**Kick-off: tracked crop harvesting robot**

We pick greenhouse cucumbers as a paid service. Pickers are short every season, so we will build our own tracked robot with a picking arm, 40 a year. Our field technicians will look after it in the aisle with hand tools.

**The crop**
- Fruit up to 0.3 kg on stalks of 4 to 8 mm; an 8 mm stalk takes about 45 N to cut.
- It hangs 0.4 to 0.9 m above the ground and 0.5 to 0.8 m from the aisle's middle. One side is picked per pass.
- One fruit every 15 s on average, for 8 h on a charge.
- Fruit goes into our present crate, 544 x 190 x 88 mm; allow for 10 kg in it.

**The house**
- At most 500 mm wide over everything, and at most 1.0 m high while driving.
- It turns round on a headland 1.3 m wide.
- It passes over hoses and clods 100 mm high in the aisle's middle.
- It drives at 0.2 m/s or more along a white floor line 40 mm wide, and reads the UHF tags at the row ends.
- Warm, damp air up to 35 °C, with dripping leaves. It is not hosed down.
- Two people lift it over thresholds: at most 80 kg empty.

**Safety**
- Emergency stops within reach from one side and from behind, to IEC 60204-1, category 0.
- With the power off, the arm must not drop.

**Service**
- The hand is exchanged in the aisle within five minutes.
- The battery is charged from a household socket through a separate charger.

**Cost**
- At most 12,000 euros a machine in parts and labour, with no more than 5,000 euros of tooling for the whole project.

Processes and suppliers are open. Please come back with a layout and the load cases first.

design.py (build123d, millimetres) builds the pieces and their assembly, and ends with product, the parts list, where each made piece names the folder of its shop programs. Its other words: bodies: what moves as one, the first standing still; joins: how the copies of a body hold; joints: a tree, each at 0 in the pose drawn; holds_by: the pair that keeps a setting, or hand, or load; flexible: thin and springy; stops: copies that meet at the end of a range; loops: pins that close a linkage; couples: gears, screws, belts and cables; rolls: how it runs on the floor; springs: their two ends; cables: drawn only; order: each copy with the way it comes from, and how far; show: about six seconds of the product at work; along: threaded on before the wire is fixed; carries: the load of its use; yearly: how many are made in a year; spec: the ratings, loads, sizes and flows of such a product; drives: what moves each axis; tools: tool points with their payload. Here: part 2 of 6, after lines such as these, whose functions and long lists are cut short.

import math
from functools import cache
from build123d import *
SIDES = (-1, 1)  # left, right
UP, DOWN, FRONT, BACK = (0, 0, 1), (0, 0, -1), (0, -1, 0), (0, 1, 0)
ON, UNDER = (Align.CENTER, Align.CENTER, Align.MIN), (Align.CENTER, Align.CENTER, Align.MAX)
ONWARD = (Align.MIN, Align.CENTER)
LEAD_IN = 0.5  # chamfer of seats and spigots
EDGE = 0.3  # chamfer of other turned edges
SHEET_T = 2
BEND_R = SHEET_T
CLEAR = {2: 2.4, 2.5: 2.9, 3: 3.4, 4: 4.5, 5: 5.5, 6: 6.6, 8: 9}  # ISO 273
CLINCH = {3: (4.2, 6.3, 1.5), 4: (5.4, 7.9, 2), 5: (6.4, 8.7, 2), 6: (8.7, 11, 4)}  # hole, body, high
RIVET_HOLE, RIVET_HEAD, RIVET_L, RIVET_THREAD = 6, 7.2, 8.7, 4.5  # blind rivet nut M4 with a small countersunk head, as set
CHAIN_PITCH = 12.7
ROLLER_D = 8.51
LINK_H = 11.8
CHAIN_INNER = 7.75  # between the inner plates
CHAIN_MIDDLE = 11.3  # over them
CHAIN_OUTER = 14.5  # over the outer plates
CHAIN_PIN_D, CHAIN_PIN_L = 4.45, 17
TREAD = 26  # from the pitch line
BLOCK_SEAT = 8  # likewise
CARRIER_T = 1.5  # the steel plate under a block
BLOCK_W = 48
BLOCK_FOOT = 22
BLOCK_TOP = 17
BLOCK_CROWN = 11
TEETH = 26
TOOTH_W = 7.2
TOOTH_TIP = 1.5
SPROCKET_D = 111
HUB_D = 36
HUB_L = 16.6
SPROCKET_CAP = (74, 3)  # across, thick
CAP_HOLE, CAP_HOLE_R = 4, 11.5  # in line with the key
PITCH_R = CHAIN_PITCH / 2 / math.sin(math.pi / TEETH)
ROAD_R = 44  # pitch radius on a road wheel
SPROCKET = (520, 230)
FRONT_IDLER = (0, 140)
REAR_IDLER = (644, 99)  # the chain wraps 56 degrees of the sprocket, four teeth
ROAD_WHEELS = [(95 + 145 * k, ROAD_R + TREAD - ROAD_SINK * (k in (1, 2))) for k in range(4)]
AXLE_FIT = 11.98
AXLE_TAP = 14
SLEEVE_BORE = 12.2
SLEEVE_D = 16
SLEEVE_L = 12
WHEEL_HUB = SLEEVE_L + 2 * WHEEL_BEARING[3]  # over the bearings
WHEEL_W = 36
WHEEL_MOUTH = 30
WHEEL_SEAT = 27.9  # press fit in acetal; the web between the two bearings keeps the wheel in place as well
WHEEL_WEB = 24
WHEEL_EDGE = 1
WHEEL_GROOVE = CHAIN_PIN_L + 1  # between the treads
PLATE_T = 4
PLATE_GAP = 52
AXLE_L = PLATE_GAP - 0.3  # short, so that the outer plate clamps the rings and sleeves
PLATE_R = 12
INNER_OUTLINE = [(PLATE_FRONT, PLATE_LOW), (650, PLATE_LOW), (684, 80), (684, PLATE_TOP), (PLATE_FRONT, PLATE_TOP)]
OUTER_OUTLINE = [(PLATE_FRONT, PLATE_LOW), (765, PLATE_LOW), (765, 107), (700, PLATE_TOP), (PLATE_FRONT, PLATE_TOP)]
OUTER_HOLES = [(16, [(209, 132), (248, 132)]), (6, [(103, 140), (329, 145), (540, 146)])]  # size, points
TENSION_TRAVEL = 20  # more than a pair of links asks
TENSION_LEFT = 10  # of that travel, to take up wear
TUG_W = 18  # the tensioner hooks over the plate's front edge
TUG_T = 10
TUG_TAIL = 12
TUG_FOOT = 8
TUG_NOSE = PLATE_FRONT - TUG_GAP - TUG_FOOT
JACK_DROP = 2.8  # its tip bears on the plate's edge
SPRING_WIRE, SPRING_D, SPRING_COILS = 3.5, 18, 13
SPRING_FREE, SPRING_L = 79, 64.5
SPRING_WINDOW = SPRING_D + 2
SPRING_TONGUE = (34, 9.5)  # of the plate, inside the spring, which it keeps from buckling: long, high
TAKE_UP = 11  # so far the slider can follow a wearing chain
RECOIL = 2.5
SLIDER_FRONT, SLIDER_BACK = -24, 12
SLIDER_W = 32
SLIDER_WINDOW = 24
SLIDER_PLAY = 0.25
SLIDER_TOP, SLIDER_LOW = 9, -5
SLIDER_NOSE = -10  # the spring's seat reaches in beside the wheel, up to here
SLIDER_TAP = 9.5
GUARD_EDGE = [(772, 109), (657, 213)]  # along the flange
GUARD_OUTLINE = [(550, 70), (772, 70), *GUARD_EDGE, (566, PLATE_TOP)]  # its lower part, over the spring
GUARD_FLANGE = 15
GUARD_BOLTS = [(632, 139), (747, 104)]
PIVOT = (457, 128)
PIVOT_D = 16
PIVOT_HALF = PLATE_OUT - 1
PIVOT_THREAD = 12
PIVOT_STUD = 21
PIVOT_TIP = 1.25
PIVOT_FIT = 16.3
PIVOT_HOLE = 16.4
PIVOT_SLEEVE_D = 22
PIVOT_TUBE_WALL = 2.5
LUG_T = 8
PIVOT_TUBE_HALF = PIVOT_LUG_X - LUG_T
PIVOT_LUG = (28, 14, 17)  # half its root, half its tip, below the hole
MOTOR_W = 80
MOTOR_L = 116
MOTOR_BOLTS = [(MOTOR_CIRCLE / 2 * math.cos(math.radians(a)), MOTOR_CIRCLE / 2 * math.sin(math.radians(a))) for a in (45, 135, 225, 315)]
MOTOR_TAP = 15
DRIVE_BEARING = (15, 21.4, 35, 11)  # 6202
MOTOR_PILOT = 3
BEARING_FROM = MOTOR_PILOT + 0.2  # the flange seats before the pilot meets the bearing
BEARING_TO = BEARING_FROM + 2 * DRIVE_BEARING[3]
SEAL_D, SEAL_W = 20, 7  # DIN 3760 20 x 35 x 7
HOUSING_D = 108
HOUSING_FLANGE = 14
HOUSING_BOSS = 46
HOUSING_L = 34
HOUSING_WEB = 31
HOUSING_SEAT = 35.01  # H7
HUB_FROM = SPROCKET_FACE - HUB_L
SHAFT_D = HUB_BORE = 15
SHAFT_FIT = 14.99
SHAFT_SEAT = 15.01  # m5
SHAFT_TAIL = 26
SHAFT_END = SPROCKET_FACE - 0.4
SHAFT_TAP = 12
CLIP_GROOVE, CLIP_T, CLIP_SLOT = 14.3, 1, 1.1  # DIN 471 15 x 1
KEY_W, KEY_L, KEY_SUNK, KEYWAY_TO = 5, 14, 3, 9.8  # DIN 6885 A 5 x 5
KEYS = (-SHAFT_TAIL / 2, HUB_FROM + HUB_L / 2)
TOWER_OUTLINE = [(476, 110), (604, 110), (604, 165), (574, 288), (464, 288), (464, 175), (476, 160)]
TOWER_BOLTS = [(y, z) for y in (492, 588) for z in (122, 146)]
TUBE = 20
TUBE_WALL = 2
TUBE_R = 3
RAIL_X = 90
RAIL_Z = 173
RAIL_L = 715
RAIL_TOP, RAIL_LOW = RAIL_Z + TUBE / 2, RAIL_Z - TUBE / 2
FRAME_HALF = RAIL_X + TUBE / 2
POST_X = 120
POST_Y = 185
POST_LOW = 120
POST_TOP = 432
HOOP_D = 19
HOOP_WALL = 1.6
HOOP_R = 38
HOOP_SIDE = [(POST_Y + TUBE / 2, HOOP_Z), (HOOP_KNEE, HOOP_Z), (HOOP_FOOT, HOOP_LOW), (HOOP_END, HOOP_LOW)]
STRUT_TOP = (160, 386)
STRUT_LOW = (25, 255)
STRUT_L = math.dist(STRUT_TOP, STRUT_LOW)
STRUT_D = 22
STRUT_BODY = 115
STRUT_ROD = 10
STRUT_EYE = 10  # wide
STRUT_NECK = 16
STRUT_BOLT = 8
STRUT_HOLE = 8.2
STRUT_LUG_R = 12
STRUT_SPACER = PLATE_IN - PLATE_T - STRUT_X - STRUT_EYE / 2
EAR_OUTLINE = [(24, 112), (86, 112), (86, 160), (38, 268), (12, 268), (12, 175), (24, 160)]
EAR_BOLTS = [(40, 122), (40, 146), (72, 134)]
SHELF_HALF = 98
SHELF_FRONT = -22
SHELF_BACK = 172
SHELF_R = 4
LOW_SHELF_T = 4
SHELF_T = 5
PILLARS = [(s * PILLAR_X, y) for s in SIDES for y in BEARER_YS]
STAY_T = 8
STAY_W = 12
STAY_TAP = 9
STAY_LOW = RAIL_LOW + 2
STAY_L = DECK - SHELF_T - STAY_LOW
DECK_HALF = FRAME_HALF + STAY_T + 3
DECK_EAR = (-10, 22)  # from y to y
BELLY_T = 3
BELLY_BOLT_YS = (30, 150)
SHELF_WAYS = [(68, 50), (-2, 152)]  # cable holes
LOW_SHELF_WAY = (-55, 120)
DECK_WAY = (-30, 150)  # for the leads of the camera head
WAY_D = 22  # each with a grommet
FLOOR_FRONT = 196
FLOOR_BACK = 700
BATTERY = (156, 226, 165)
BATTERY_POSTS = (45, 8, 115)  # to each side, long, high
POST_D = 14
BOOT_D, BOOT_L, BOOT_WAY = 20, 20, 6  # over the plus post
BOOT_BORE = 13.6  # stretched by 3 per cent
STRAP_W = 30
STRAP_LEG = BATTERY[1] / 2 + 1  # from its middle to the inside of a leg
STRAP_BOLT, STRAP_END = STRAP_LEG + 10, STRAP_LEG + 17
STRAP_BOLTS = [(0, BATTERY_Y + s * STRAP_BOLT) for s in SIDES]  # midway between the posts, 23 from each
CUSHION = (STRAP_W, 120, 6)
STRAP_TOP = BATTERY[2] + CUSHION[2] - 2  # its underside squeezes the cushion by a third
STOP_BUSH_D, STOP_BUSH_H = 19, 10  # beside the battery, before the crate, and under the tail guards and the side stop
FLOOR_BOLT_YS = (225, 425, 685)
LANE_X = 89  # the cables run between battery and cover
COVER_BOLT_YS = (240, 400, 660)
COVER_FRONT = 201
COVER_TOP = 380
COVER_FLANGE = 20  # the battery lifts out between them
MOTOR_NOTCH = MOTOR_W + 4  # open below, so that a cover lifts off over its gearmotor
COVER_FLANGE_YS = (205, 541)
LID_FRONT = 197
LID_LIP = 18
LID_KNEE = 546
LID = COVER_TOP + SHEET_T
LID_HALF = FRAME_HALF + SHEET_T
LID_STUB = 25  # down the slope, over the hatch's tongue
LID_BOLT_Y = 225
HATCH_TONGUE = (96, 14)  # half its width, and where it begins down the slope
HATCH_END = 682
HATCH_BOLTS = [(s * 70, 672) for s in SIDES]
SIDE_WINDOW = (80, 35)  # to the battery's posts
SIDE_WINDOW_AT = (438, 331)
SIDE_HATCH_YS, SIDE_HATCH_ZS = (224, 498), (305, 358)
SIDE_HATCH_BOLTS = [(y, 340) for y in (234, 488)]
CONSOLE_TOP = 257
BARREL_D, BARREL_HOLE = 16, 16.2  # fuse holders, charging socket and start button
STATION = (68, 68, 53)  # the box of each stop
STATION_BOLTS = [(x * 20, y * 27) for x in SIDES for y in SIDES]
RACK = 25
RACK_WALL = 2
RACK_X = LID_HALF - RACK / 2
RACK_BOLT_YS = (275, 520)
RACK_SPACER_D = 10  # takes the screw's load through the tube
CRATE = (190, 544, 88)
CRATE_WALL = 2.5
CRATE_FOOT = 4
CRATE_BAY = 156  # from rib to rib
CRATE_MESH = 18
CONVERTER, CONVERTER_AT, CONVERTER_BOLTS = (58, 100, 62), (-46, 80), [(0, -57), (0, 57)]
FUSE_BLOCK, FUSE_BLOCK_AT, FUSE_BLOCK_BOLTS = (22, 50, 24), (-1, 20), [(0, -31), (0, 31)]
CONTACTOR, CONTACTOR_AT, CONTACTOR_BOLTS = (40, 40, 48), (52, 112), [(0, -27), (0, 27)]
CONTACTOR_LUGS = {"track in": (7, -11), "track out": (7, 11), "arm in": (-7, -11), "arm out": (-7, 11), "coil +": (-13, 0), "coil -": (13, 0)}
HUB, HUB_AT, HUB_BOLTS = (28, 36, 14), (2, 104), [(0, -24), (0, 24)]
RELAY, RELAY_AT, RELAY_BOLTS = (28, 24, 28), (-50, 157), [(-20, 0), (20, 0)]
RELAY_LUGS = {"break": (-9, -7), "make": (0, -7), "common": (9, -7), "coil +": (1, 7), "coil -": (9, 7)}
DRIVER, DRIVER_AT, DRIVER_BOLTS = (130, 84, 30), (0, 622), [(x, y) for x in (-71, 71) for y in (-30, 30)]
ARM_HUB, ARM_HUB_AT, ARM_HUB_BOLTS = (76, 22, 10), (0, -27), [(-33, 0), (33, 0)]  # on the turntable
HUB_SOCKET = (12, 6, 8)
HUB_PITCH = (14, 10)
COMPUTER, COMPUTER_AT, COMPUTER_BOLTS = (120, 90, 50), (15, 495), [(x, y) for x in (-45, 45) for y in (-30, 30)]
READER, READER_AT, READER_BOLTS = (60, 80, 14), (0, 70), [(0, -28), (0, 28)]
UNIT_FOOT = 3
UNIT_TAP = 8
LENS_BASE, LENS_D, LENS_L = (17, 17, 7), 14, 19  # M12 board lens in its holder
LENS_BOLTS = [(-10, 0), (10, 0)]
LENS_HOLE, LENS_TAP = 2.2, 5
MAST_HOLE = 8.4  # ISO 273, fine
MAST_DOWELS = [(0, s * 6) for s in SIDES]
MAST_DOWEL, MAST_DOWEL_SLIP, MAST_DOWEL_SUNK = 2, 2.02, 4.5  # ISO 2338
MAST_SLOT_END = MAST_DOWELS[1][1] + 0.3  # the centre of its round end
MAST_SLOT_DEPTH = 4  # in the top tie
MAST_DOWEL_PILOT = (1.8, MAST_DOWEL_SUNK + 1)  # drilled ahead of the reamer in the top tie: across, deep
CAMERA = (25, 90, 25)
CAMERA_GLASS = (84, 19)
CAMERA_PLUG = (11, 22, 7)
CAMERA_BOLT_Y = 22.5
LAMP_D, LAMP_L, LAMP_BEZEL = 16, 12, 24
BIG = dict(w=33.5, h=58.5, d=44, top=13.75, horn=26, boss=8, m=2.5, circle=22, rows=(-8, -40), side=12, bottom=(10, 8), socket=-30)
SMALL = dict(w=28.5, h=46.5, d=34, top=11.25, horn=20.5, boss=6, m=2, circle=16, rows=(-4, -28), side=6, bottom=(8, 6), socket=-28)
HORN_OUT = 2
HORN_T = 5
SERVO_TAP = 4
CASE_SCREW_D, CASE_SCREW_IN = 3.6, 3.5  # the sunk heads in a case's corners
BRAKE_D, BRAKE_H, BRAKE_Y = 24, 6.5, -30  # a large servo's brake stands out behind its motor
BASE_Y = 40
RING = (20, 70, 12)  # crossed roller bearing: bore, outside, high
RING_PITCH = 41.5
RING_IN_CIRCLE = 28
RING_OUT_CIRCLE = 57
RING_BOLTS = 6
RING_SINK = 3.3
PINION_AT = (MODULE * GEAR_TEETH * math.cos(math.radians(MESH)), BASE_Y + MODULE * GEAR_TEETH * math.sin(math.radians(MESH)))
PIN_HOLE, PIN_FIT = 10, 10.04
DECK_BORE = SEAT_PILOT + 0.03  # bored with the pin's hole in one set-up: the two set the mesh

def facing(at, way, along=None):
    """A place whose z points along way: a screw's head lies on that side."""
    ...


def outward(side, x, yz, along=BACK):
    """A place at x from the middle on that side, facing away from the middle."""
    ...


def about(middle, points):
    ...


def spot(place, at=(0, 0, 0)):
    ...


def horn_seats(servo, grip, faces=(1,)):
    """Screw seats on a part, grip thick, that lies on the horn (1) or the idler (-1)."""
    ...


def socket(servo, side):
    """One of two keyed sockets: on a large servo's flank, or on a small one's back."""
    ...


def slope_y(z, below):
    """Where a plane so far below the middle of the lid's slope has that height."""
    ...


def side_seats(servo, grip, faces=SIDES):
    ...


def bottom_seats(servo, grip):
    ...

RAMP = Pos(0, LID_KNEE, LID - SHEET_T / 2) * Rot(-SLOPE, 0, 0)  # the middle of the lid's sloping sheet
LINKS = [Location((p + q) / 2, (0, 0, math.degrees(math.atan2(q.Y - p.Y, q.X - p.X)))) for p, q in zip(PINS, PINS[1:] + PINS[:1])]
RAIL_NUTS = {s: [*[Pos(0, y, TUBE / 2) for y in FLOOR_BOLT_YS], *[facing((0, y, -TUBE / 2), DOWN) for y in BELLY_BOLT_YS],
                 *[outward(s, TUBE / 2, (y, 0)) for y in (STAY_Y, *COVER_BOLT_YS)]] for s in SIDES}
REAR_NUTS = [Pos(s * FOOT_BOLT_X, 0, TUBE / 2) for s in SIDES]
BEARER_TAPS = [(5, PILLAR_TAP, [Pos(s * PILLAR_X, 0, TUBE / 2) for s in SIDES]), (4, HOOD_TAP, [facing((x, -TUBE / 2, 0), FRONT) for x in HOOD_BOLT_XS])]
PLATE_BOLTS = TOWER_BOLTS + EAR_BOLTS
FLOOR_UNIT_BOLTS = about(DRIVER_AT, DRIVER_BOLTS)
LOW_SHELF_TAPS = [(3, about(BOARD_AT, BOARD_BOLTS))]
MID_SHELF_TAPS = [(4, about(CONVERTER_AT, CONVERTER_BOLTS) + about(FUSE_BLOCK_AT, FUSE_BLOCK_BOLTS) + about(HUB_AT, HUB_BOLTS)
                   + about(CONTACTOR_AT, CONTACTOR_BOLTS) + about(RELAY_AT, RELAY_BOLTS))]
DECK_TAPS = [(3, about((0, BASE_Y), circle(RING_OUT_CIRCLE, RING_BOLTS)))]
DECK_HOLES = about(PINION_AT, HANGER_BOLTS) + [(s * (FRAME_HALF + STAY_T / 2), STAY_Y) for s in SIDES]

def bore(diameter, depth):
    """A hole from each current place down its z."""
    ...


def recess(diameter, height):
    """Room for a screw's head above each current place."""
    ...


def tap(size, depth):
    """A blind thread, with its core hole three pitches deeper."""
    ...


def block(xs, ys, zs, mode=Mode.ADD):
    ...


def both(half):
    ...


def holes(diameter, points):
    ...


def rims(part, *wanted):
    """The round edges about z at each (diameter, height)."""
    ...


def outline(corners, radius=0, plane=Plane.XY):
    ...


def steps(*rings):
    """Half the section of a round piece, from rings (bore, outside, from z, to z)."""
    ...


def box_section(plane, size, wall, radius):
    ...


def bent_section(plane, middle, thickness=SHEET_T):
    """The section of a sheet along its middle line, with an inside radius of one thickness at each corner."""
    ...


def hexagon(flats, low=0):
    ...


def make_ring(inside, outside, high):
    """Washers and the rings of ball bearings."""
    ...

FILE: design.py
@cache
def make_grommet(hole, panel):
    with BuildPart() as grommet:
        revolve(steps((hole - 4, hole, -panel, 0), (hole - 4, hole + 4, 0, 1.5), (hole - 4, hole + 4, -panel - 1.5, -panel)), Axis.Z)
    return grommet.part


@cache
def make_cable_clip():
    stand = FRAME_HALF - LANE_X
    with BuildPart() as clip:
        Box(20, 8, 2, align=ON)
        Box(5, 4, stand, align=ON)
        with Locations(Pos(0, 0, stand) * Rot(0, 90, 0)):
            Cylinder(4, 5)
            Hole(2.6)
    return clip.part


# ======== Bought units
@cache
def make_chain():
    with BuildPart() as inner:
        with BuildSketch(Plane.XY.offset(CHAIN_INNER / 2), Plane.XY.offset(-CHAIN_MIDDLE / 2)):
            SlotCenterToCenter(CHAIN_PITCH, LINK_H)
        extrude(amount=(CHAIN_MIDDLE - CHAIN_INNER) / 2)
        with GridLocations(CHAIN_PITCH, 0, 2, 1):
            Cylinder(ROLLER_D / 2, CHAIN_INNER)
    with BuildPart() as outer:
        with BuildSketch(Plane.XY.offset(CHAIN_MIDDLE / 2), Plane.XY.offset(-CHAIN_OUTER / 2)):
            SlotCenterToCenter(CHAIN_PITCH, LINK_H)
            Rectangle(CHAIN_PITCH, BLOCK_SEAT, align=(Align.CENTER, Align.MAX))
        extrude(amount=(CHAIN_OUTER - CHAIN_MIDDLE) / 2)
        with BuildSketch(Plane.XY.offset(CHAIN_OUTER / 2), Plane.XY.offset(-CHAIN_PIN_L / 2)):  # the pins' riveted ends
            with GridLocations(CHAIN_PITCH, 0, 2, 1):
                Circle(CHAIN_PIN_D / 2)
        extrude(amount=(CHAIN_PIN_L - CHAIN_OUTER) / 2)
        block(both(BLOCK_FOOT / 2 - 1), (-BLOCK_SEAT, CARRIER_T - BLOCK_SEAT), both(BLOCK_W / 2 - 4))  # the block's carrier
    return Part(Compound([(inner, outer)[k % 2].part.solid().moved(link) for k, link in enumerate(LINKS)]).wrapped)


@cache
def make_track_blocks():
    with BuildPart() as lug:
        with BuildSketch(Plane.ZY) as crown:
            with Locations((0, -BLOCK_SEAT)):
                Rectangle(BLOCK_W, TREAD - BLOCK_SEAT, align=(Align.CENTER, Align.MAX))
            fillet(crown.vertices().group_by(Axis.Y)[0], BLOCK_CROWN)
        extrude(amount=BLOCK_FOOT / 2, both=True)
        flank = [(BLOCK_FOOT / 2, -BLOCK_SEAT), (BLOCK_FOOT / 2, -BLOCK_SEAT - 7), (BLOCK_TOP / 2, -TREAD)]
        extrude(outline(flank + [(-x, y) for x, y in flank[::-1]]), amount=BLOCK_W, both=True, mode=Mode.INTERSECT)
    return Part(Compound([lug.part.solid().moved(link) for link in LINKS[1::2]]).wrapped)


@cache
def make_gearmotor_case():
    with BuildPart() as case:
        with BuildSketch():
            RectangleRounded(MOTOR_W, MOTOR_W, 6)
        extrude(amount=-56)  # gearhead
        revolve(steps((0, MOTOR_W - 2, -92, -56), (0, MOTOR_W - 12, -MOTOR_L, -92),
                      (0, DRIVE_BEARING[2] - 0.04, 0, MOTOR_PILOT)), Axis.Z)  # motor, brake and encoder, pilot
        chamfer(rims(case, (MOTOR_W - 12, -MOTOR_L), (MOTOR_W - 2, -92)), 2)
        revolve(steps((0, 28.4, 0, MOTOR_PILOT), (0, 20, -0.8, 0), (0, 28.2, -SHAFT_TAIL - 6.2, -0.8)), Axis.Z,
                mode=Mode.SUBTRACT)  # room for the hollow output
        with Locations(*MOTOR_BOLTS):
            bore(6, MOTOR_TAP)
    return case.part


@cache
def make_gearmotor_output():
    with BuildPart() as output:
        revolve(steps((HUB_BORE, 28, -SHAFT_TAIL - 2, -1), (0, 28, -SHAFT_TAIL - 6, -SHAFT_TAIL - 2)), Axis.Z)
        block((0, KEYWAY_TO), both(KEY_W / 2), (-SHAFT_TAIL, 0), Mode.SUBTRACT)
    return output.part


def strut_eye(at):
    with Locations(Pos(0, 0, at) * Rot(0, 90, 0)):
        Cylinder(9, STRUT_EYE)
        Cylinder(4.05, STRUT_EYE, mode=Mode.SUBTRACT)


@cache
def make_strut_tube():
    with BuildPart() as tube:
        revolve(steps((0, STRUT_D, STRUT_NECK, STRUT_BODY / 2), (STRUT_ROD, STRUT_D, STRUT_BODY / 2, STRUT_NECK + STRUT_BODY)), Axis.Z)
        chamfer(rims(tube, (STRUT_D, STRUT_NECK), (STRUT_D, STRUT_NECK + STRUT_BODY)), 2)
        block(both(STRUT_EYE / 2), both(6), (0, STRUT_NECK))
        strut_eye(0)
    return tube.part


@cache
def make_strut_rod():
    with BuildPart() as rod:
        revolve(steps((0, STRUT_ROD, STRUT_L / 2, STRUT_L - STRUT_NECK)), Axis.Z)
        block(both(STRUT_EYE / 2), both(6), (STRUT_L - STRUT_NECK, STRUT_L))
        strut_eye(STRUT_L)
    return rod.part


@cache
def make_servo_case(big):
    servo = BIG if big else SMALL
    width, depth, tail = servo["w"], servo["d"], servo["top"] - servo["h"]
    with BuildPart() as case:
        block(both(width / 2), (tail, servo["top"]), both(depth / 2))
        chamfer(case.edges().filter_by(Axis.Z), 2)
        with BuildSketch(*[Plane.XY.offset(s * (depth / 2 - 6) - 0.2) for s in SIDES]):  # seams of the front and rear covers
            with Locations((0, tail + servo["h"] / 2)):
                Rectangle(width + 2, servo["h"] + 2)
                Rectangle(width - 0.8, servo["h"] - 0.8, mode=Mode.SUBTRACT)
        extrude(amount=0.4, mode=Mode.SUBTRACT)
        with Locations(*[facing((0, 0, s * depth / 2), (0, 0, s)) for s in SIDES]):
            bore(servo["horn"] + 0.4, HORN_T - HORN_OUT + 0.2)
        with Locations((0, tail + servo["h"] / 2, depth / 2)), GridLocations(width - 2 * CASE_SCREW_IN, servo["h"] - 2 * CASE_SCREW_IN, 2, 2):
            bore(CASE_SCREW_D + 0.8, 1)
            Cylinder(CASE_SCREW_D / 2, 1, align=UNDER)
        if big:
            with Locations((0, BRAKE_Y, -depth / 2)):
                Cylinder(BRAKE_D / 2, BRAKE_H, align=UNDER)
        Hole(5.05)
        with Locations(*side_seats(servo, 0), *bottom_seats(servo, 0)):
            bore(2.5, SERVO_TAP)
        with Locations(*[socket(servo, s) for s in SIDES]):  # four poles: 3 mm pitch and 5 A, or 2.5 mm and 3 A
            Box(*(HUB_SOCKET if big else (10, 5, 8)), mode=Mode.SUBTRACT)
    return case.part


@cache
def make_servo_output(big, idler):
    servo = BIG if big else SMALL
    face = servo["d"] / 2 + HORN_OUT
    rear = (0, servo["horn"], -face, HORN_T - face) if idler else (0, 16, HORN_OUT + 1 - face, HORN_T - face)
    with BuildPart() as output:
        revolve(steps((0, servo["horn"], face - HORN_T, face), (0, 10, HORN_T - face, face - HORN_T), rear), Axis.Z)
        with Locations(*[facing((0, 0, s * face), (0, 0, s)) for s in (SIDES if idler else (1,))]):
            Cylinder(servo["boss"] / 2 - 0.02, SHEET_T, align=ON)
        with Locations(*horn_seats(servo, 0, SIDES if idler else (1,))):
            bore(servo["m"], HORN_T)
    return output.part


@cache
def make_slewing_outer_ring():
    middle, track = RING_PITCH / 2 + 0.25, 3.4
    with BuildPart() as ring:
        revolve(outline([(middle, 0), (RING[1] / 2, 0), (RING[1] / 2, RING[2]), (middle, RING[2]), (middle, RING[2] / 2 + track), (middle + track, RING[2] / 2),
                         (middle, RING[2] / 2 - track)], plane=Plane.XZ), Axis.Z)
        with Locations((0, 0, RING[2])), PolarLocations(RING_OUT_CIRCLE / 2, RING_BOLTS):
            CounterBoreHole(CLEAR[3] / 2, 3.25, RING_SINK)
    return ring.part


@cache
def make_slewing_inner_ring():
    middle, track = RING_PITCH / 2 - 0.25, 3.4
    with BuildPart() as ring:
        revolve(outline([(RING[0] / 2, 0), (middle, 0), (middle, RING[2] / 2 - track - 0.25), (middle + track + 0.25, RING[2] / 2),
                         (middle, RING[2] / 2 + track + 0.25), (middle, RING[2]), (RING[0] / 2, RING[2])], plane=Plane.XZ), Axis.Z)
        with PolarLocations(RING_IN_CIRCLE / 2, RING_BOLTS):
            Hole(1.5)
    return ring.part


def unit_foot(size, bolts):
    """The flange by which an electric unit is screwed down."""
    with BuildSketch() as foot:
        RectangleRounded(max(size[0], *(2 * abs(x) + 11 for x, y in bolts)), max(size[1], *(2 * abs(y) + 11 for x, y in bolts)), 3)
        holes(CLEAR[4], bolts)
    return foot.sketch


def terminals(top, points):
    with Locations(*[(x, y, top) for x, y in points]):
        Cylinder(3, 3, align=ON)


@cache
def make_battery():
    apart, long, high = BATTERY_POSTS
    with BuildPart() as battery:
        Box(*BATTERY, align=ON)
        fillet(battery.edges().filter_by(Axis.Z) + battery.edges().group_by(Axis.Z)[-1], 5)
        with Locations(*[facing((k * apart, BATTERY[1] / 2, high), BACK) for k in SIDES]):  # minus, plus
            Cylinder(POST_D / 2, long, align=ON)
    return battery.part


@cache
def make_terminal_boot():
    with BuildPart() as boot:
        revolve(steps((BOOT_BORE, BOOT_D, 0, BOOT_L), (0, BOOT_D, BOOT_L - 2, BOOT_L)), Axis.Z)
        fillet(rims(boot, (BOOT_D, BOOT_L)), 3)
        with Locations(facing((-BOOT_D / 2, 0, BATTERY_POSTS[1] + 4), (-1, 0, 0))):
            bore(BOOT_WAY, BOOT_D / 2)
    return boot.part


@cache
def make_converter():
    with BuildPart() as converter:
        extrude(unit_foot(CONVERTER, CONVERTER_BOLTS), amount=UNIT_FOOT)
        Box(*CONVERTER, align=ON)
        with Locations((0, -8, CONVERTER[2])), GridLocations(7, 0, 7, 1):  # cooling fins
            Box(4, CONVERTER[1] - 16, 24, mode=Mode.SUBTRACT)
        terminals(CONVERTER[2], [(x, 42) for x in (-18, -6, 6, 18)])
    return converter.part


@cache
def make_fuse_block():
    with BuildPart() as fuses:
        extrude(unit_foot(FUSE_BLOCK, FUSE_BLOCK_BOLTS), amount=UNIT_FOOT)
        Box(*FUSE_BLOCK, align=ON)
        terminals(FUSE_BLOCK[2], [(x, y) for x in (-6, 6) for y in (-18, -6, 6, 18)])
    return fuses.part


@cache
def make_bus_hub():
    with BuildPart() as hub:
        extrude(unit_foot(HUB, HUB_BOLTS), amount=UNIT_FOOT)
        Box(*HUB, align=ON)
        with Locations((0, -HUB_PITCH[1] / 2, HUB[2])), GridLocations(*HUB_PITCH, 2, 2):
            Box(*HUB_SOCKET, mode=Mode.SUBTRACT)
        terminals(HUB[2], [(s * HUB_PITCH[0] / 2, HUB_PITCH[1]) for s in SIDES])
    return hub.part


@cache
def make_arm_hub():
    with BuildPart() as hub:
        Box(*ARM_HUB, align=ON)
        fillet(hub.edges().filter_by(Axis.Z), 3)
        with Locations((0, 0, ARM_HUB[2])), GridLocations(*HUB_PITCH, 4, 2):
            Box(*HUB_SOCKET, mode=Mode.SUBTRACT)
        with Locations(*ARM_HUB_BOLTS):
            Hole(CLEAR[3] / 2)
    return hub.part


@cache
def make_brake_relay():
    with BuildPart() as relay:
        extrude(unit_foot(RELAY, RELAY_BOLTS), amount=UNIT_FOOT)
        Box(*RELAY, align=ON)
        terminals(RELAY[2], RELAY_LUGS.values())
    return relay.part


@cache
def make_contactor():
    with BuildPart() as contactor:
        extrude(unit_foot(CONTACTOR, CONTACTOR_BOLTS), amount=UNIT_FOOT)
        Cylinder(CONTACTOR[0] / 2, CONTACTOR[2], align=ON)
        fillet(rims(contactor, (CONTACTOR[0], CONTACTOR[2])), 3)
        terminals(CONTACTOR[2], CONTACTOR_LUGS.values())
    return contactor.part


@cache
def make_driver():
    with BuildPart() as driver:
        extrude(unit_foot(DRIVER, DRIVER_BOLTS), amount=UNIT_FOOT)
        Box(*DRIVER, align=ON)
        with Locations((0, 12, DRIVER[2])), GridLocations(9, 0, 13, 1):
            Box(5, DRIVER[1] - 24, 16, mode=Mode.SUBTRACT)
        terminals(DRIVER[2], [(x, -32) for x in (-54, -30, 0, 30, 54)])
    return driver.part


@cache
def make_fuse_holder():
    with BuildPart() as holder:
        revolve(steps((0, 13, -40, -12), (0, BARREL_D, -12, 0), (0, 20, 0, 3), (0, 15, 3, 14)), Axis.Z)
        with Locations((0, 0, 14)):  # the cap's slot
            Box(15, 1.5, 3, mode=Mode.SUBTRACT)
        with Locations((0, 0, -40)), GridLocations(8, 0, 2, 1):
            Box(0.8, 6.3, 8, align=UNDER)
    return holder.part


@cache
def make_computer():
    with BuildPart() as computer:
        Box(*COMPUTER, align=UNDER)
        fillet(computer.edges().filter_by(Axis.Z), 5)
        with Locations((0, 0, -COMPUTER[2])), GridLocations(9, 0, 12, 1):
            Box(5, COMPUTER[1], 20, mode=Mode.SUBTRACT)
        with Locations((0, -COMPUTER[1] / 2, -14)), GridLocations(35, 0, 3, 1):  # sockets: camera, controller, power
            Box(13, 10, 6, mode=Mode.SUBTRACT)
        with Locations(*COMPUTER_BOLTS):
            bore(4, UNIT_TAP)
    return computer.part


@cache
def make_tag_reader():
    with BuildPart() as reader:
        Box(*READER, align=ON)
        fillet(reader.edges().filter_by(Axis.Z), 6)
        with Locations(*READER_BOLTS):
            recess(4, UNIT_TAP)
    return reader.part


@cache
def make_camera():
    with BuildPart() as camera:
        with BuildSketch(Plane.YZ):
            with Locations((0, CAMERA[2] / 2)):
                RectangleRounded(CAMERA[1], CAMERA[2], 11)
        extrude(amount=CAMERA[0] / 2, both=True)
        with BuildSketch(outward(1, CAMERA[0] / 2, (0, CAMERA[2] / 2))):  # the glass lies in a rim
            SlotOverall(*CAMERA_GLASS)
        extrude(amount=-0.5, mode=Mode.SUBTRACT)
        with Locations((-4, (CAMERA[1] + CAMERA_PLUG[1]) / 2 - 1, CAMERA[2] / 2)):  # its lead's USB-C plug is drawn with it
            Box(*CAMERA_PLUG)
        with Locations(*[outward(1, CAMERA[0] / 2, (y, CAMERA[2] / 2)) for y in (-32, -17, 4, 33)]):  # colour, infrared pair, projector
            bore(8, 1.5)
        with Locations((-4, 0, CAMERA[2])), GridLocations(0, 3.5, 1, 18):  # vents
            Box(5, 1.5, 2, mode=Mode.SUBTRACT)
        with Locations((0, CAMERA_BOLT_Y), (0, -CAMERA_BOLT_Y)):
            recess(3, 6)
    return camera.part


@cache
def make_line_lens():
    with BuildPart() as lens:
        with BuildSketch():
            Rectangle(*LENS_BASE[:2])
            SlotCenterToCenter(2 * LENS_BOLTS[1][0], 5)
        extrude(amount=LENS_BASE[2])
        Cylinder(LENS_D / 2, LENS_L, align=ON)
        Box(13, 13, 5, align=ON, mode=Mode.SUBTRACT)  # room for the chip
        Hole(4.5)
        with Locations(*LENS_BOLTS):
            recess(2, LENS_TAP)
    return lens.part


@cache
def make_lamp():
    with BuildPart() as lamp:
        revolve(steps((0, LAMP_D, -LAMP_L, 0), (0, LAMP_BEZEL, 0, 4)), Axis.Z)
        fillet(rims(lamp, (LAMP_BEZEL, 4)), 3)
    return lamp.part


@cache
def make_stop_body():
    with BuildPart() as body:
        revolve(steps((0, 22, -13, 0), (0, 29.5, 0, 5), (18.3, 29.5, 5, 11)), Axis.Z)
        fillet(rims(body, (29.5, 11)), 1.2)
    return body.part


@cache
def make_stop_head():
    with BuildPart() as head:
        revolve(steps((0, 18, 10, 20), (0, 40, 20, 39)), Axis.Z)
        fillet(rims(head, (40, 39)), 9.5)
    return head.part


@cache
def make_stop_station(sockets=(0,)):
    width, high, deep = STATION
    with BuildPart() as box:
        with BuildSketch():
            RectangleRounded(width, high, 5)
        extrude(amount=deep)
        fillet(box.edges().group_by(Axis.Z)[-1], 2)
        with BuildSketch(Plane.XY.offset(deep / 2)):  # the lid's seam
            Rectangle(width + 2, high + 2)
            RectangleRounded(width - 1, high - 1, 4.5, mode=Mode.SUBTRACT)
        extrude(amount=0.5, mode=Mode.SUBTRACT)
        with Locations((0, 0, deep)):
            add(make_stop_body())
            with GridLocations(width - 13, high - 13, 2, 2):  # sunk lid screws
                bore(6, 1.5)
        with Locations(*[facing((x, high / 2, deep / 4), BACK) for x in sockets]):  # M12, for its leads
            Cylinder(7.5, 10, align=ON)
        with Locations(*STATION_BOLTS):
            recess(4, UNIT_TAP)
    return box.part


@cache
def make_start_body():
    with BuildPart() as body:
        revolve(steps((0, BARREL_D, -15, -4), (12.2, BARREL_D, -4, 0), (12.2, 18, 0, 2), (0, 14, -26, -15)), Axis.Z)
        with Locations((0, 0, -26)), GridLocations(8, 0, 2, 1):
            Box(0.5, 2.8, 7, align=UNDER)
    return body.part


@cache
def make_start_button():
    with BuildPart() as button:
        revolve(steps((0, 12, -1.5, 2.3)), Axis.Z)
        fillet(rims(button, (12, 2.3)), 0.3)
    return button.part


@cache
def make_panel_nut(size, flats, high):
    with BuildPart() as nut:
        extrude(hexagon(flats, SHEET_T), amount=high)
        Hole(size / 2)
    return nut.part


@cache
def make_switch_body():
    with BuildPart() as body:
        revolve(steps((0, 40, -32, 0), (0, 22, 0, 4), (16.2, 22, 4, 7), (12.2, 22, 7, 14)), Axis.Z)
        with GridLocations(22, 0, 2, 1):
            Cylinder(3, 40, align=UNDER)
    return body.part


@cache
def make_switch_key():
    with BuildPart() as key:
        revolve(steps((0, 16, 4.1, 6.9), (0, 12, 6.9, 18)), Axis.Z)
        block(both(3), both(10), (16, 34))
        fillet(key.edges().filter_by(Axis.X).group_by(Axis.Z)[-1], 6)
    return key.part


@cache
def make_charge_socket():
    """Its contacts are sleeves, sunk in the insulator."""
    with BuildPart() as inlet:
        revolve(steps((0, BARREL_D, -12, 11.5), (0, 22, 0, 2.5)), Axis.Z)
        with Locations((0, 0, 11.5)), GridLocations(7, 0, 2, 1):
            bore(2.2, 10)
        with Locations((0, 0, -12)), GridLocations(7, 0, 2, 1):
            Cylinder(1.2, 6, align=UNDER)
    return inlet.part


@cache
def make_socket_cap():
    with BuildPart() as cap:
        revolve(steps((BARREL_D, 21, 3.5, 11.5), (0, 21, 11.5, 14)), Axis.Z)
        with PolarLocations(11, 12):
            Hole(1.2)
    return cap.part


@cache
def make_crate():
    width, length, high = CRATE
    half, end = width / 2 - 4, length / 2 - 4
    with BuildPart() as crate:
        block(both(half - 12), both(end - 12), (0, CRATE_FOOT))  # stacking foot
        block(both(half), both(end), (CRATE_FOOT, high))
        with BuildSketch(*[Plane.XY.offset(z) for z in (CRATE_FOOT, high - 18, high - 3)]):  # rim and belts
            RectangleRounded(width, length, 6)
        extrude(amount=3)
        with Locations((0, 0, CRATE_FOOT)), GridLocations(0, CRATE_BAY, 1, 4):  # ribs
            Box(width, 3, high - CRATE_FOOT, align=ON)
        block(both(half - CRATE_WALL), both(end - CRATE_WALL), (CRATE_FOOT + CRATE_WALL, high), Mode.SUBTRACT)
        with BuildSketch(Plane.YZ):  # three lattice windows in each side
            for across, rows in ((8, 3), (7, 2)):
                with Locations((0, high / 2 - 5)), GridLocations(CRATE_BAY, 0, 3, 1), GridLocations(CRATE_MESH, CRATE_MESH, across, rows):
                    Rectangle(9.5, 9.5, rotation=45)
        extrude(amount=width, both=True, mode=Mode.SUBTRACT)
    return crate.part


# ======== Track units
def side_plate_sketch(corners):
    with BuildSketch() as sketch:
        add(outline(corners, PLATE_R))
        holes(CLEAR[6], ROAD_WHEELS)
        holes(PIVOT_HOLE, [PIVOT])
        with Locations((FRONT_IDLER[0] + TENSION_TRAVEL / 2 - TENSION_LEFT, FRONT_IDLER[1])):
            SlotCenterToCenter(TENSION_TRAVEL, CLEAR[6], mode=Mode.SUBTRACT)
        with Locations((REAR_IDLER[0] + SLIDER_FRONT - RECOIL, REAR_IDLER[1])):  # the slider's window
            Rectangle(SLIDER_BACK - SLIDER_FRONT + RECOIL + TAKE_UP, SLIDER_WINDOW, align=ONWARD, mode=Mode.SUBTRACT)
        with Locations((REAR_IDLER[0] + SLIDER_FRONT - SPRING_L, REAR_IDLER[1])):
            Rectangle(SPRING_L, SPRING_WINDOW, align=ONWARD, mode=Mode.SUBTRACT)
            Rectangle(*SPRING_TONGUE, align=ONWARD)
    return sketch.sketch


def tapped_through(taps):
    for size, points in taps:
        with Locations(*points):
            Hole(size / 2)


@cache
def make_inner_plate():
    with BuildPart() as plate:
        extrude(side_plate_sketch(INNER_OUTLINE), amount=PLATE_T)
        with Locations(*PLATE_BOLTS):
            Hole(CLINCH[6][0] / 2)
    return plate.part


@cache
def make_outer_plate():
    with BuildPart() as plate:
        extrude(side_plate_sketch(OUTER_OUTLINE), amount=PLATE_T)
        for size, points in OUTER_HOLES:
            with Locations(*points):
                Hole(size / 2)
        tapped_through([(5, GUARD_BOLTS)])
    return plate.part


def tail_guard(side):
    """Its inner face is x = 0; the flange turns in toward the track."""
    low, high = (Vector(0, *at) for at in GUARD_EDGE)
    x, rise = side * SHEET_T / 2, BEND_R + SHEET_T / 2
    with BuildPart() as guard:
        with BuildSketch(Plane.YZ.offset(x)) as sketch:
            add(outline(GUARD_OUTLINE))
            fillet(sketch.vertices().group_by(Axis.Y)[0] + sketch.vertices().sort_by(Axis.X)[1:2], 8)
            holes(CLEAR[5], GUARD_BOLTS)
        extrude(amount=SHEET_T / 2, both=True)
        flange = [(x, -1), (x, rise), (x - side * GUARD_FLANGE, rise)]
        extrude(bent_section(Plane(low, (1, 0, 0), high - low), flange), amount=(high - low).length, dir=high - low)
    return guard.part


@cache
def make_left_guard():
    return tail_guard(-1)


@cache
def make_right_guard():
    return tail_guard(1)


@cache
def make_motor_plate():
    with BuildPart() as plate:
        with BuildSketch():
            add(outline(TOWER_OUTLINE, 10))
            holes(HOUSING_BOSS + 0.3, [SPROCKET])
            holes(CLEAR[6], TOWER_BOLTS + about(SPROCKET, MOTOR_BOLTS))
        extrude(amount=PLATE_T)
    return plate.part


@cache
def make_strut_ear():
    with BuildPart() as ear:
        with BuildSketch():
            add(outline(EAR_OUTLINE, 8))
            holes(CLEAR[6], EAR_BOLTS)
            holes(STRUT_HOLE, [STRUT_LOW])
        extrude(amount=PLATE_T)
    return ear.part


def wheel_diameters(pitch_radius):
    """Of the drum, clear of the links, and of the two treads that run on the blocks' carriers and keep the chain between them."""
    carrier = math.sqrt(pitch_radius ** 2 - (CHAIN_PITCH / 2) ** 2) + BLOCK_SEAT - CARRIER_T
    return round(2 * pitch_radius - LINK_H - 3), round(2 * carrier - 0.1, 1)


def wheel(pitch_radius):
    """Its treads bear on flat steel, 18 wide together: 22 MPa under 400 N."""
    drum, tread = wheel_diameters(pitch_radius)
    side, groove = WHEEL_W / 2, WHEEL_GROOVE / 2
    with BuildPart() as body:
        revolve(steps((WHEEL_SEAT, drum, *both(WHEEL_HUB / 2)), (WHEEL_WEB, drum, *both(SLEEVE_L / 2)), (WHEEL_MOUTH, tread, -side, -groove),
                      (WHEEL_MOUTH, tread, groove, side)), Axis.Z)
        chamfer(rims(body, *[(tread, s * z) for s in SIDES for z in (groove, side)]), WHEEL_EDGE)
        chamfer(rims(body, *[(WHEEL_SEAT, s * WHEEL_HUB / 2) for s in SIDES]), LEAD_IN)
    return body.part


@cache
def make_idler():
    return wheel(PITCH_R)


@cache
def make_road_wheel():
    return wheel(ROAD_R)


@cache
def make_axle():
    with BuildPart() as axle:
        revolve(steps((0, SLEEVE_D, 0, SLEEVE_L), (0, AXLE_FIT, SLEEVE_L, AXLE_L)), Axis.Z)
        chamfer(rims(axle, (SLEEVE_D, 0), (AXLE_FIT, AXLE_L)), LEAD_IN)
        with Locations(facing((0, 0, 0), DOWN), Pos(0, 0, AXLE_L)):
            tap(6, AXLE_TAP)
    return axle.part


def sleeve(inside, outside, length):
    with BuildPart() as bush:
        revolve(steps((inside, outside, 0, length)), Axis.Z)
        chamfer(rims(bush, (outside, 0), (outside, length)), EDGE)
    return bush.part


@cache
def make_axle_sleeve():
    return sleeve(SLEEVE_BORE, SLEEVE_D, SLEEVE_L)


@cache
def make_pivot_sleeve():
    return sleeve(PIVOT_FIT, PIVOT_SLEEVE_D, PLATE_GAP)


@cache
def make_strut_spacer():
    return sleeve(STRUT_HOLE, SLEEVE_D, STRUT_SPACER)


@cache
def make_rack_spacer():
    return sleeve(CLEAR[5], RACK_SPACER_D, RACK - RACK_WALL)


@cache
def make_stop_bush():
    return sleeve(CLEAR[5], STOP_BUSH_D, STOP_BUSH_H)


@cache
def make_pivot_shaft():
    end = PIVOT_HALF + PIVOT_STUD
    with BuildPart() as shaft:
        revolve(steps((0, PIVOT_THREAD, -end, end), (0, PIVOT_D, -PIVOT_HALF, PIVOT_HALF)), Axis.Z)
        chamfer(rims(shaft, *[(PIVOT_THREAD, s * end) for s in SIDES]), PIVOT_TIP)
        chamfer(rims(shaft, *[(PIVOT_D, s * PIVOT_HALF) for s in SIDES]), LEAD_IN)
    return shaft.part


@cache
def make_tensioner():
    with BuildPart() as tug:
        block((TUG_NOSE, TUG_TAIL), both(TUG_W / 2), (TUG_T - TUG_W, TUG_T))
        block((TUG_NOSE + TUG_FOOT, TUG_TAIL), both(TUG_W / 2), (TUG_T - TUG_W, 0), Mode.SUBTRACT)
        Hole(CLEAR[6] / 2)
        with Locations(facing((TUG_NOSE, 0, -JACK_DROP), (-1, 0, 0))):
            bore(5, TUG_FOOT)
    return tug.part


SPRING_SEAT = facing((SLIDER_FRONT, 0, PLATE_T / 2), (-1, 0, 0), (0, 1, 0))


@cache
def make_idler_slider():
    """Its tongue runs in the plate's window and its flange outside; a screw's head on its nose centres the spring."""
    tongue = both(SLIDER_WINDOW / 2 - SLIDER_PLAY)
    with BuildPart() as slider:
        block((SLIDER_FRONT, SLIDER_BACK), both(SLIDER_W / 2), (PLATE_T + SLIDER_PLAY, SLIDER_TOP))
        block((SLIDER_FRONT, SLIDER_BACK), tongue, (0, SLIDER_TOP))
        block((SLIDER_FRONT, SLIDER_NOSE), tongue, (SLIDER_LOW, 0))
        Hole(CLEAR[6] / 2)
        with Locations(SPRING_SEAT):
            tap(6, SLIDER_TAP)
    return slider.part


@cache
def make_idler_spring():
    return make_ring(SPRING_D - 2 * SPRING_WIRE, SPRING_D, SPRING_L)

@cache
def make_sprocket_cap():
    with BuildPart() as cap:
        Cylinder(SPROCKET_CAP[0] / 2, SPROCKET_CAP[1], align=ON)
        Hole(CLEAR[6] / 2)
        with Locations((CAP_HOLE_R, 0)):
            Hole(CAP_HOLE / 2)
    return cap.part


@cache
def make_drive_housing():
    with BuildPart() as housing:
        revolve(steps((HOUSING_SEAT, HOUSING_D, 0, HOUSING_FLANGE), (HOUSING_SEAT, HOUSING_BOSS, HOUSING_FLANGE, HOUSING_L),
                      (HOUSING_WEB, HOUSING_BOSS, BEARING_TO, HOUSING_L - SEAL_W)), Axis.Z)
        chamfer(rims(housing, (HOUSING_SEAT, 0), (HOUSING_SEAT, HOUSING_L), (HOUSING_BOSS, HOUSING_L), (HOUSING_D, 0), (HOUSING_D, HOUSING_FLANGE)), LEAD_IN)
        with Locations(*MOTOR_BOLTS):
            Hole(CLEAR[6] / 2)
    return housing.part


@cache
def make_drive_shaft():
    with BuildPart() as shaft:
        revolve(steps((0, SHAFT_FIT, -SHAFT_TAIL, SHAFT_END), (0, SHAFT_SEAT, BEARING_FROM, BEARING_TO), (0, SEAL_D, BEARING_TO, HUB_FROM)), Axis.Z)
        chamfer(rims(shaft, (SHAFT_FIT, -SHAFT_TAIL), (SHAFT_FIT, SHAFT_END), (SEAL_D, HUB_FROM)), LEAD_IN)
        revolve(steps((CLIP_GROOVE, SEAL_D, BEARING_FROM - CLIP_SLOT, BEARING_FROM)), Axis.Z, mode=Mode.SUBTRACT)
        with BuildSketch(Plane.YZ.offset(SHAFT_D / 2 - KEY_SUNK)):
            with Locations(*[(0, z) for z in KEYS]):
                SlotOverall(KEY_L, KEY_W, rotation=90)
        extrude(amount=KEY_W, mode=Mode.SUBTRACT)
        with Locations((0, 0, SHAFT_END)):
            tap(6, SHAFT_TAP)
    return shaft.part


def tooth_gap():
    """One gap of an ISO 606 sprocket, on +x: flank, roller seat and flank, each as start, middle and end."""
    seat, flank, span = 0.505 * ROLLER_D + 0.05, 0.12 * ROLLER_D * (TEETH + 2), 70 - 45 / TEETH
    middle, out = Vector(PITCH_R, 0), Vector(-1, 0).rotate(Axis.Z, -span)
    centre = middle + out * (seat + flank)
    side = [centre - out.rotate(Axis.Z, a) * flank for a in (0, 6, 12)]
    other = [Vector(p.X, -p.Y) for p in side]
    return [side[::-1], [side[0], middle - Vector(seat, 0), other[0]], other]


@cache
def make_sprocket():
    gap = tooth_gap()
    with BuildSketch() as cutter:
        with BuildLine():
            for arc in gap:
                ThreePointArc(*arc)
            Line(gap[0][0], gap[-1][-1])
        make_face()
    with BuildPart() as sprocket:
        revolve(steps((HUB_BORE, HUB_D, 0, HUB_L), (HUB_BORE, SPROCKET_D, HUB_L - TOOTH_W, HUB_L)), Axis.Z)
        chamfer(rims(sprocket, (SPROCKET_D, HUB_L - TOOTH_W), (SPROCKET_D, HUB_L)), TOOTH_TIP)  # the tips lead into the links
        chamfer(rims(sprocket, (HUB_BORE, 0), (HUB_D, 0)), LEAD_IN)
        with BuildSketch():
            with PolarLocations(0, TEETH):
                add(cutter.sketch)
        extrude(amount=HUB_L, mode=Mode.SUBTRACT)
        block((0, KEYWAY_TO), both(KEY_W / 2), (0, HUB_L), Mode.SUBTRACT)
    return sprocket.part


# ======== Frame
def rivet_holes(places):
    with Locations(*places):
        CounterSinkHole(RIVET_HOLE / 2, RIVET_HEAD / 2, TUBE_WALL + 1, 90)


def cross_tube(half):
    with BuildPart() as tube:
        extrude(box_section(Plane.YZ, TUBE, TUBE_WALL, TUBE_R), amount=half, both=True)
    return tube.part


@cache
def make_front_tube():
    return cross_tube(FRAME_HALF)


@cache
def make_bearer():
    """Solid, for the threads of the pillars that carry the arm."""
    with BuildPart() as bar:
        Box(2 * FRAME_HALF, TUBE, TUBE)
        for size, depth, places in BEARER_TAPS:
            with Locations(*places):
                tap(size, depth)
    return bar.part


@cache
def make_rear_tube():
    with BuildPart() as tube:
        add(cross_tube(POST_X + TUBE / 2))
        rivet_holes(REAR_NUTS)
    return tube.part


@cache
def make_tie():
    with BuildPart() as tie:
        add(cross_tube(POST_X - TUBE / 2))
        Hole(CLEAR[6] / 2)  # vent and drain
    return tie.part


def mast_slot(plane=Plane.XY):
    with BuildSketch(plane) as slot:
        SlotCenterPoint((0, MAST_SLOT_END / 2), (0, MAST_SLOT_END), MAST_DOWEL_SLIP)
    return slot.sketch


@cache
def make_top_tie():
    """Solid, so that the mast's screw can be drawn tight."""
    with BuildPart() as tie:
        Box(2 * POST_X - TUBE, TUBE, TUBE)
        Hole(MAST_HOLE / 2)
        with Locations((*MAST_DOWELS[0], TUBE / 2)):
            bore(MAST_DOWEL_SLIP, MAST_DOWEL_SUNK)
            bore(*MAST_DOWEL_PILOT)
        extrude(mast_slot(Plane.XY.offset(TUBE / 2)), amount=-MAST_SLOT_DEPTH, mode=Mode.SUBTRACT)
    return tie.part


def rail(side):
    with BuildPart() as tube:
        extrude(box_section(Plane.XZ, TUBE, TUBE_WALL, TUBE_R), amount=-RAIL_L)
        rivet_holes(RAIL_NUTS[side])
    return tube.part


@cache
def make_left_rail():
    return rail(-1)


@cache
def make_right_rail():
    return rail(1)


@cache
def make_pivot_tube():
    """Between the lugs it closes the stack that the pivot's nuts clamp."""
    with BuildPart() as tube:
        revolve(steps((PIVOT_SLEEVE_D - 2 * PIVOT_TUBE_WALL, PIVOT_SLEEVE_D, *both(PIVOT_TUBE_HALF))), Axis.Z)
    return tube.part


@cache
def make_post():
    with BuildPart() as post:
        extrude(box_section(Plane.XY, TUBE, TUBE_WALL, TUBE_R), amount=POST_TOP - POST_LOW)
    return post.part


@cache
def make_hoop():
    """One tube from post to post: back, down the slope, and across the rear as a handle."""
    with BuildPart() as hoop:
        with BuildLine():
            FilletPolyline(*[(-POST_X, y, z) for y, z in HOOP_SIDE], *[(POST_X, y, z) for y, z in HOOP_SIDE[::-1]], radius=HOOP_R)
        with BuildSketch(Plane(origin=(-POST_X, *HOOP_SIDE[0]), z_dir=BACK)):
            Circle(HOOP_D / 2)
            Circle(HOOP_D / 2 - HOOP_WALL, mode=Mode.SUBTRACT)
        sweep()
    return hoop.part


@cache
def make_pivot_lug():
    (y, z), (root, tip, below) = PIVOT, PIVOT_LUG
    with BuildPart() as lug:
        with BuildSketch() as sketch:
            add(outline([(y - root, RAIL_LOW), (y - tip, z - below), (y + tip, z - below), (y + root, RAIL_LOW)]))
            fillet(sketch.vertices().group_by(Axis.Y)[0], PLATE_R)
            holes(PIVOT_HOLE, [PIVOT])
        extrude(amount=LUG_T)
    return lug.part


@cache
def make_strut_lug():
    (y, z), half = STRUT_TOP, STRUT_LUG_R + 1
    with BuildPart() as lug:
        with BuildSketch() as sketch:
            add(outline([(POST_Y - TUBE / 2, z - half), (POST_Y - TUBE / 2, z + half), (y - STRUT_LUG_R, z + half), (y - STRUT_LUG_R, z - half)]))
            fillet(sketch.vertices().group_by(Axis.X)[0], STRUT_LUG_R)
        extrude(amount=LUG_T)
        tapped_through([(STRUT_BOLT, [STRUT_TOP])])
    return lug.part


@cache
def make_corner_stay():
    with BuildPart() as stay:
        Box(STAY_T, STAY_W, STAY_L, align=ON)
        with Locations(outward(1, STAY_T / 2, (0, RAIL_Z - STAY_LOW))):
            bore(CLEAR[5], STAY_T)  # wide for its M4: it takes up the stack of pillars
        with Locations((0, 0, STAY_L)):
            tap(4, STAY_TAP)
    return stay.part


# ======== Shelves and body
def panel(half, front, back):
    return outline([(-half, front), (half, front), (half, back), (-half, back)], SHELF_R)


def shelf_sketch():
    with BuildSketch() as sketch:
        add(panel(SHELF_HALF, SHELF_FRONT, SHELF_BACK))
        holes(CLEAR[5], PILLARS)
    return sketch.sketch


@cache
def make_low_shelf():
    with BuildPart() as shelf:
        with BuildSketch():
            add(shelf_sketch())
            holes(WAY_D, [LOW_SHELF_WAY])
        extrude(amount=LOW_SHELF_T)
        tapped_through(LOW_SHELF_TAPS)
    return shelf.part


@cache
def make_mid_shelf():
    with BuildPart() as shelf:
        with BuildSketch():
            add(shelf_sketch())
            holes(WAY_D, SHELF_WAYS)
        extrude(amount=SHELF_T)
        tapped_through(MID_SHELF_TAPS)
    return shelf.part


@cache
def make_deck():
    with BuildPart() as deck:
        with BuildSketch():
            add(shelf_sketch())
            add(panel(DECK_HALF, *DECK_EAR))  # ears over the corner stays
            holes(CLEAR[5], PILLARS)
            holes(DECK_BORE, [(0, BASE_Y)])
            holes(PIN_HOLE, [PINION_AT])
            holes(WAY_D, [DECK_WAY])
            holes(CLEAR[4], DECK_HOLES)
        extrude(amount=SHELF_T)
        tapped_through(DECK_TAPS)
    return deck.part


@cache
def make_belly_plate():
    """Plastic, so that the tag reader sees through it."""
    with BuildPart() as plate:
        with BuildSketch():
            add(panel(SHELF_HALF, SHELF_R - TUBE, SHELF_BACK - SHELF_R))
            holes(CLEAR[4], [(s * RAIL_X, y) for s in SIDES for y in BELLY_BOLT_YS] + about(READER_AT, READER_BOLTS))
        extrude(amount=BELLY_T)
    return plate.part


@cache
def make_floor():
    with BuildPart() as floor:
        with BuildSketch():
            add(panel(SHELF_HALF, FLOOR_FRONT, FLOOR_BACK))
            holes(CLEAR[4], [(s * RAIL_X, y) for s in SIDES for y in FLOOR_BOLT_YS])
            holes(CLINCH[4][0], FLOOR_UNIT_BOLTS + STRAP_BOLTS)
        extrude(amount=SHEET_T)
    return floor.part


@cache
def make_battery_strap():
    """It runs lengthwise, and its legs hold the battery fore and aft."""
    mid = SHEET_T / 2
    side = [(STRAP_END, mid), (STRAP_LEG + mid, mid), (STRAP_LEG + mid, STRAP_TOP + mid)]
    with BuildPart() as strap:
        extrude(bent_section(Plane.YZ, side + [(-y, z) for y, z in side[::-1]]), amount=STRAP_W / 2, both=True)
        with Locations(*[(0, s * STRAP_BOLT, SHEET_T) for s in SIDES]):
            bore(CLEAR[4], SHEET_T)
    return strap.part


def foam(size):
    with BuildPart() as sheet:
        with BuildSketch():
            RectangleRounded(size[0], size[1], 3)
        extrude(amount=size[2])
    return sheet.part


@cache
def make_cushion():
    return foam(CUSHION)


def side_cover(side):
    """Its inner face is x = 0; the top flange turns in under the lid."""
    edge, x = COVER_TOP - SHEET_T - BEND_R, side * SHEET_T / 2
    knee, foot = (slope_y(z, 1.5 * SHEET_T) for z in (edge, RAIL_TOP))  # the hatch lies on this edge
    with BuildPart() as cover:
        with BuildSketch(Plane.YZ.offset(x)):
            add(outline([(COVER_FRONT, RAIL_LOW), (foot, RAIL_LOW), (foot, RAIL_TOP), (knee, edge), (COVER_FRONT, edge)]))
            holes(CLEAR[4], [(y, RAIL_Z) for y in COVER_BOLT_YS])
            with Locations((SPROCKET[0], SPROCKET[1] + MOTOR_NOTCH / 2)):
                RectangleRounded(MOTOR_NOTCH, 2 * MOTOR_NOTCH, 6, align=(Align.CENTER, Align.MAX), mode=Mode.SUBTRACT)
            with Locations(SIDE_WINDOW_AT):
                RectangleRounded(*SIDE_WINDOW, 6, mode=Mode.SUBTRACT)
            holes(CLINCH[4][0], SIDE_HATCH_BOLTS)
        extrude(amount=SHEET_T / 2, both=True)
        flange = [(x, edge - 1), (x, COVER_TOP - SHEET_T / 2), (side * (SHEET_T - COVER_FLANGE), COVER_TOP - SHEET_T / 2)]
        extrude(bent_section(Plane.XZ.offset(-COVER_FLANGE_YS[0]), flange), amount=COVER_FLANGE_YS[1] - COVER_FLANGE_YS[0], dir=BACK)
        with Locations(*[(side * (RACK_X - FRAME_HALF), y, COVER_TOP) for y in (LID_BOLT_Y, *RACK_BOLT_YS)]):
            bore(CLINCH[5][0], SHEET_T)
    return cover.part


@cache
def make_left_cover():
    return side_cover(-1)


@cache
def make_right_cover():
    return side_cover(1)


@cache
def make_side_hatch():
    with BuildPart() as hatch:
        with BuildSketch():
            add(outline([(SIDE_HATCH_YS[i], SIDE_HATCH_ZS[j]) for i, j in ((0, 0), (1, 0), (1, 1), (0, 1))], SHELF_R))
            holes(CLEAR[4], SIDE_HATCH_BOLTS)
        extrude(amount=SHEET_T)
    return hatch.part


@cache
def make_lid():
    top, front, stub = LID - SHEET_T / 2, LID_FRONT + SHEET_T / 2, spot(RAMP, (0, LID_STUB, 0))
    with BuildPart() as lid:
        extrude(bent_section(Plane.YZ, [(front, LID - LID_LIP), (front, top), (LID_KNEE, top), (stub.Y, stub.Z)]), amount=LID_HALF, both=True)
        for size, points in ((CLEAR[5], [(s * RACK_X, y) for s in SIDES for y in (LID_BOLT_Y, *RACK_BOLT_YS)]),
                             (CLEAR[4], about(COMPUTER_AT, COMPUTER_BOLTS))):
            with Locations(*points):
                Hole(size / 2)
    return lid.part


@cache
def make_hatch():
    """Over the track driver and the motors' plugs. With two screws out, its foot lifts and its tongue draws from under the lid; the rack stays on."""
    start, foot = spot(RAMP, (0, HATCH_TONGUE[1], -SHEET_T)), CONSOLE_TOP + SHEET_T / 2
    with BuildPart() as hatch:
        extrude(bent_section(Plane.YZ, [(start.Y, start.Z), (slope_y(foot, SHEET_T), foot), (HATCH_END, foot)]), amount=LID_HALF, both=True)
        with Locations(*[RAMP * Pos(s * LID_HALF, 0, 0) for s in SIDES]):
            Box(2 * (LID_HALF - HATCH_TONGUE[0]), 2 * (LID_STUB + 1), 4 * SHEET_T, mode=Mode.SUBTRACT)
        with Locations(*[(*at, CONSOLE_TOP + SHEET_T) for at in HATCH_BOLTS]):
            bore(CLEAR[4], SHEET_T)
    return hatch.part
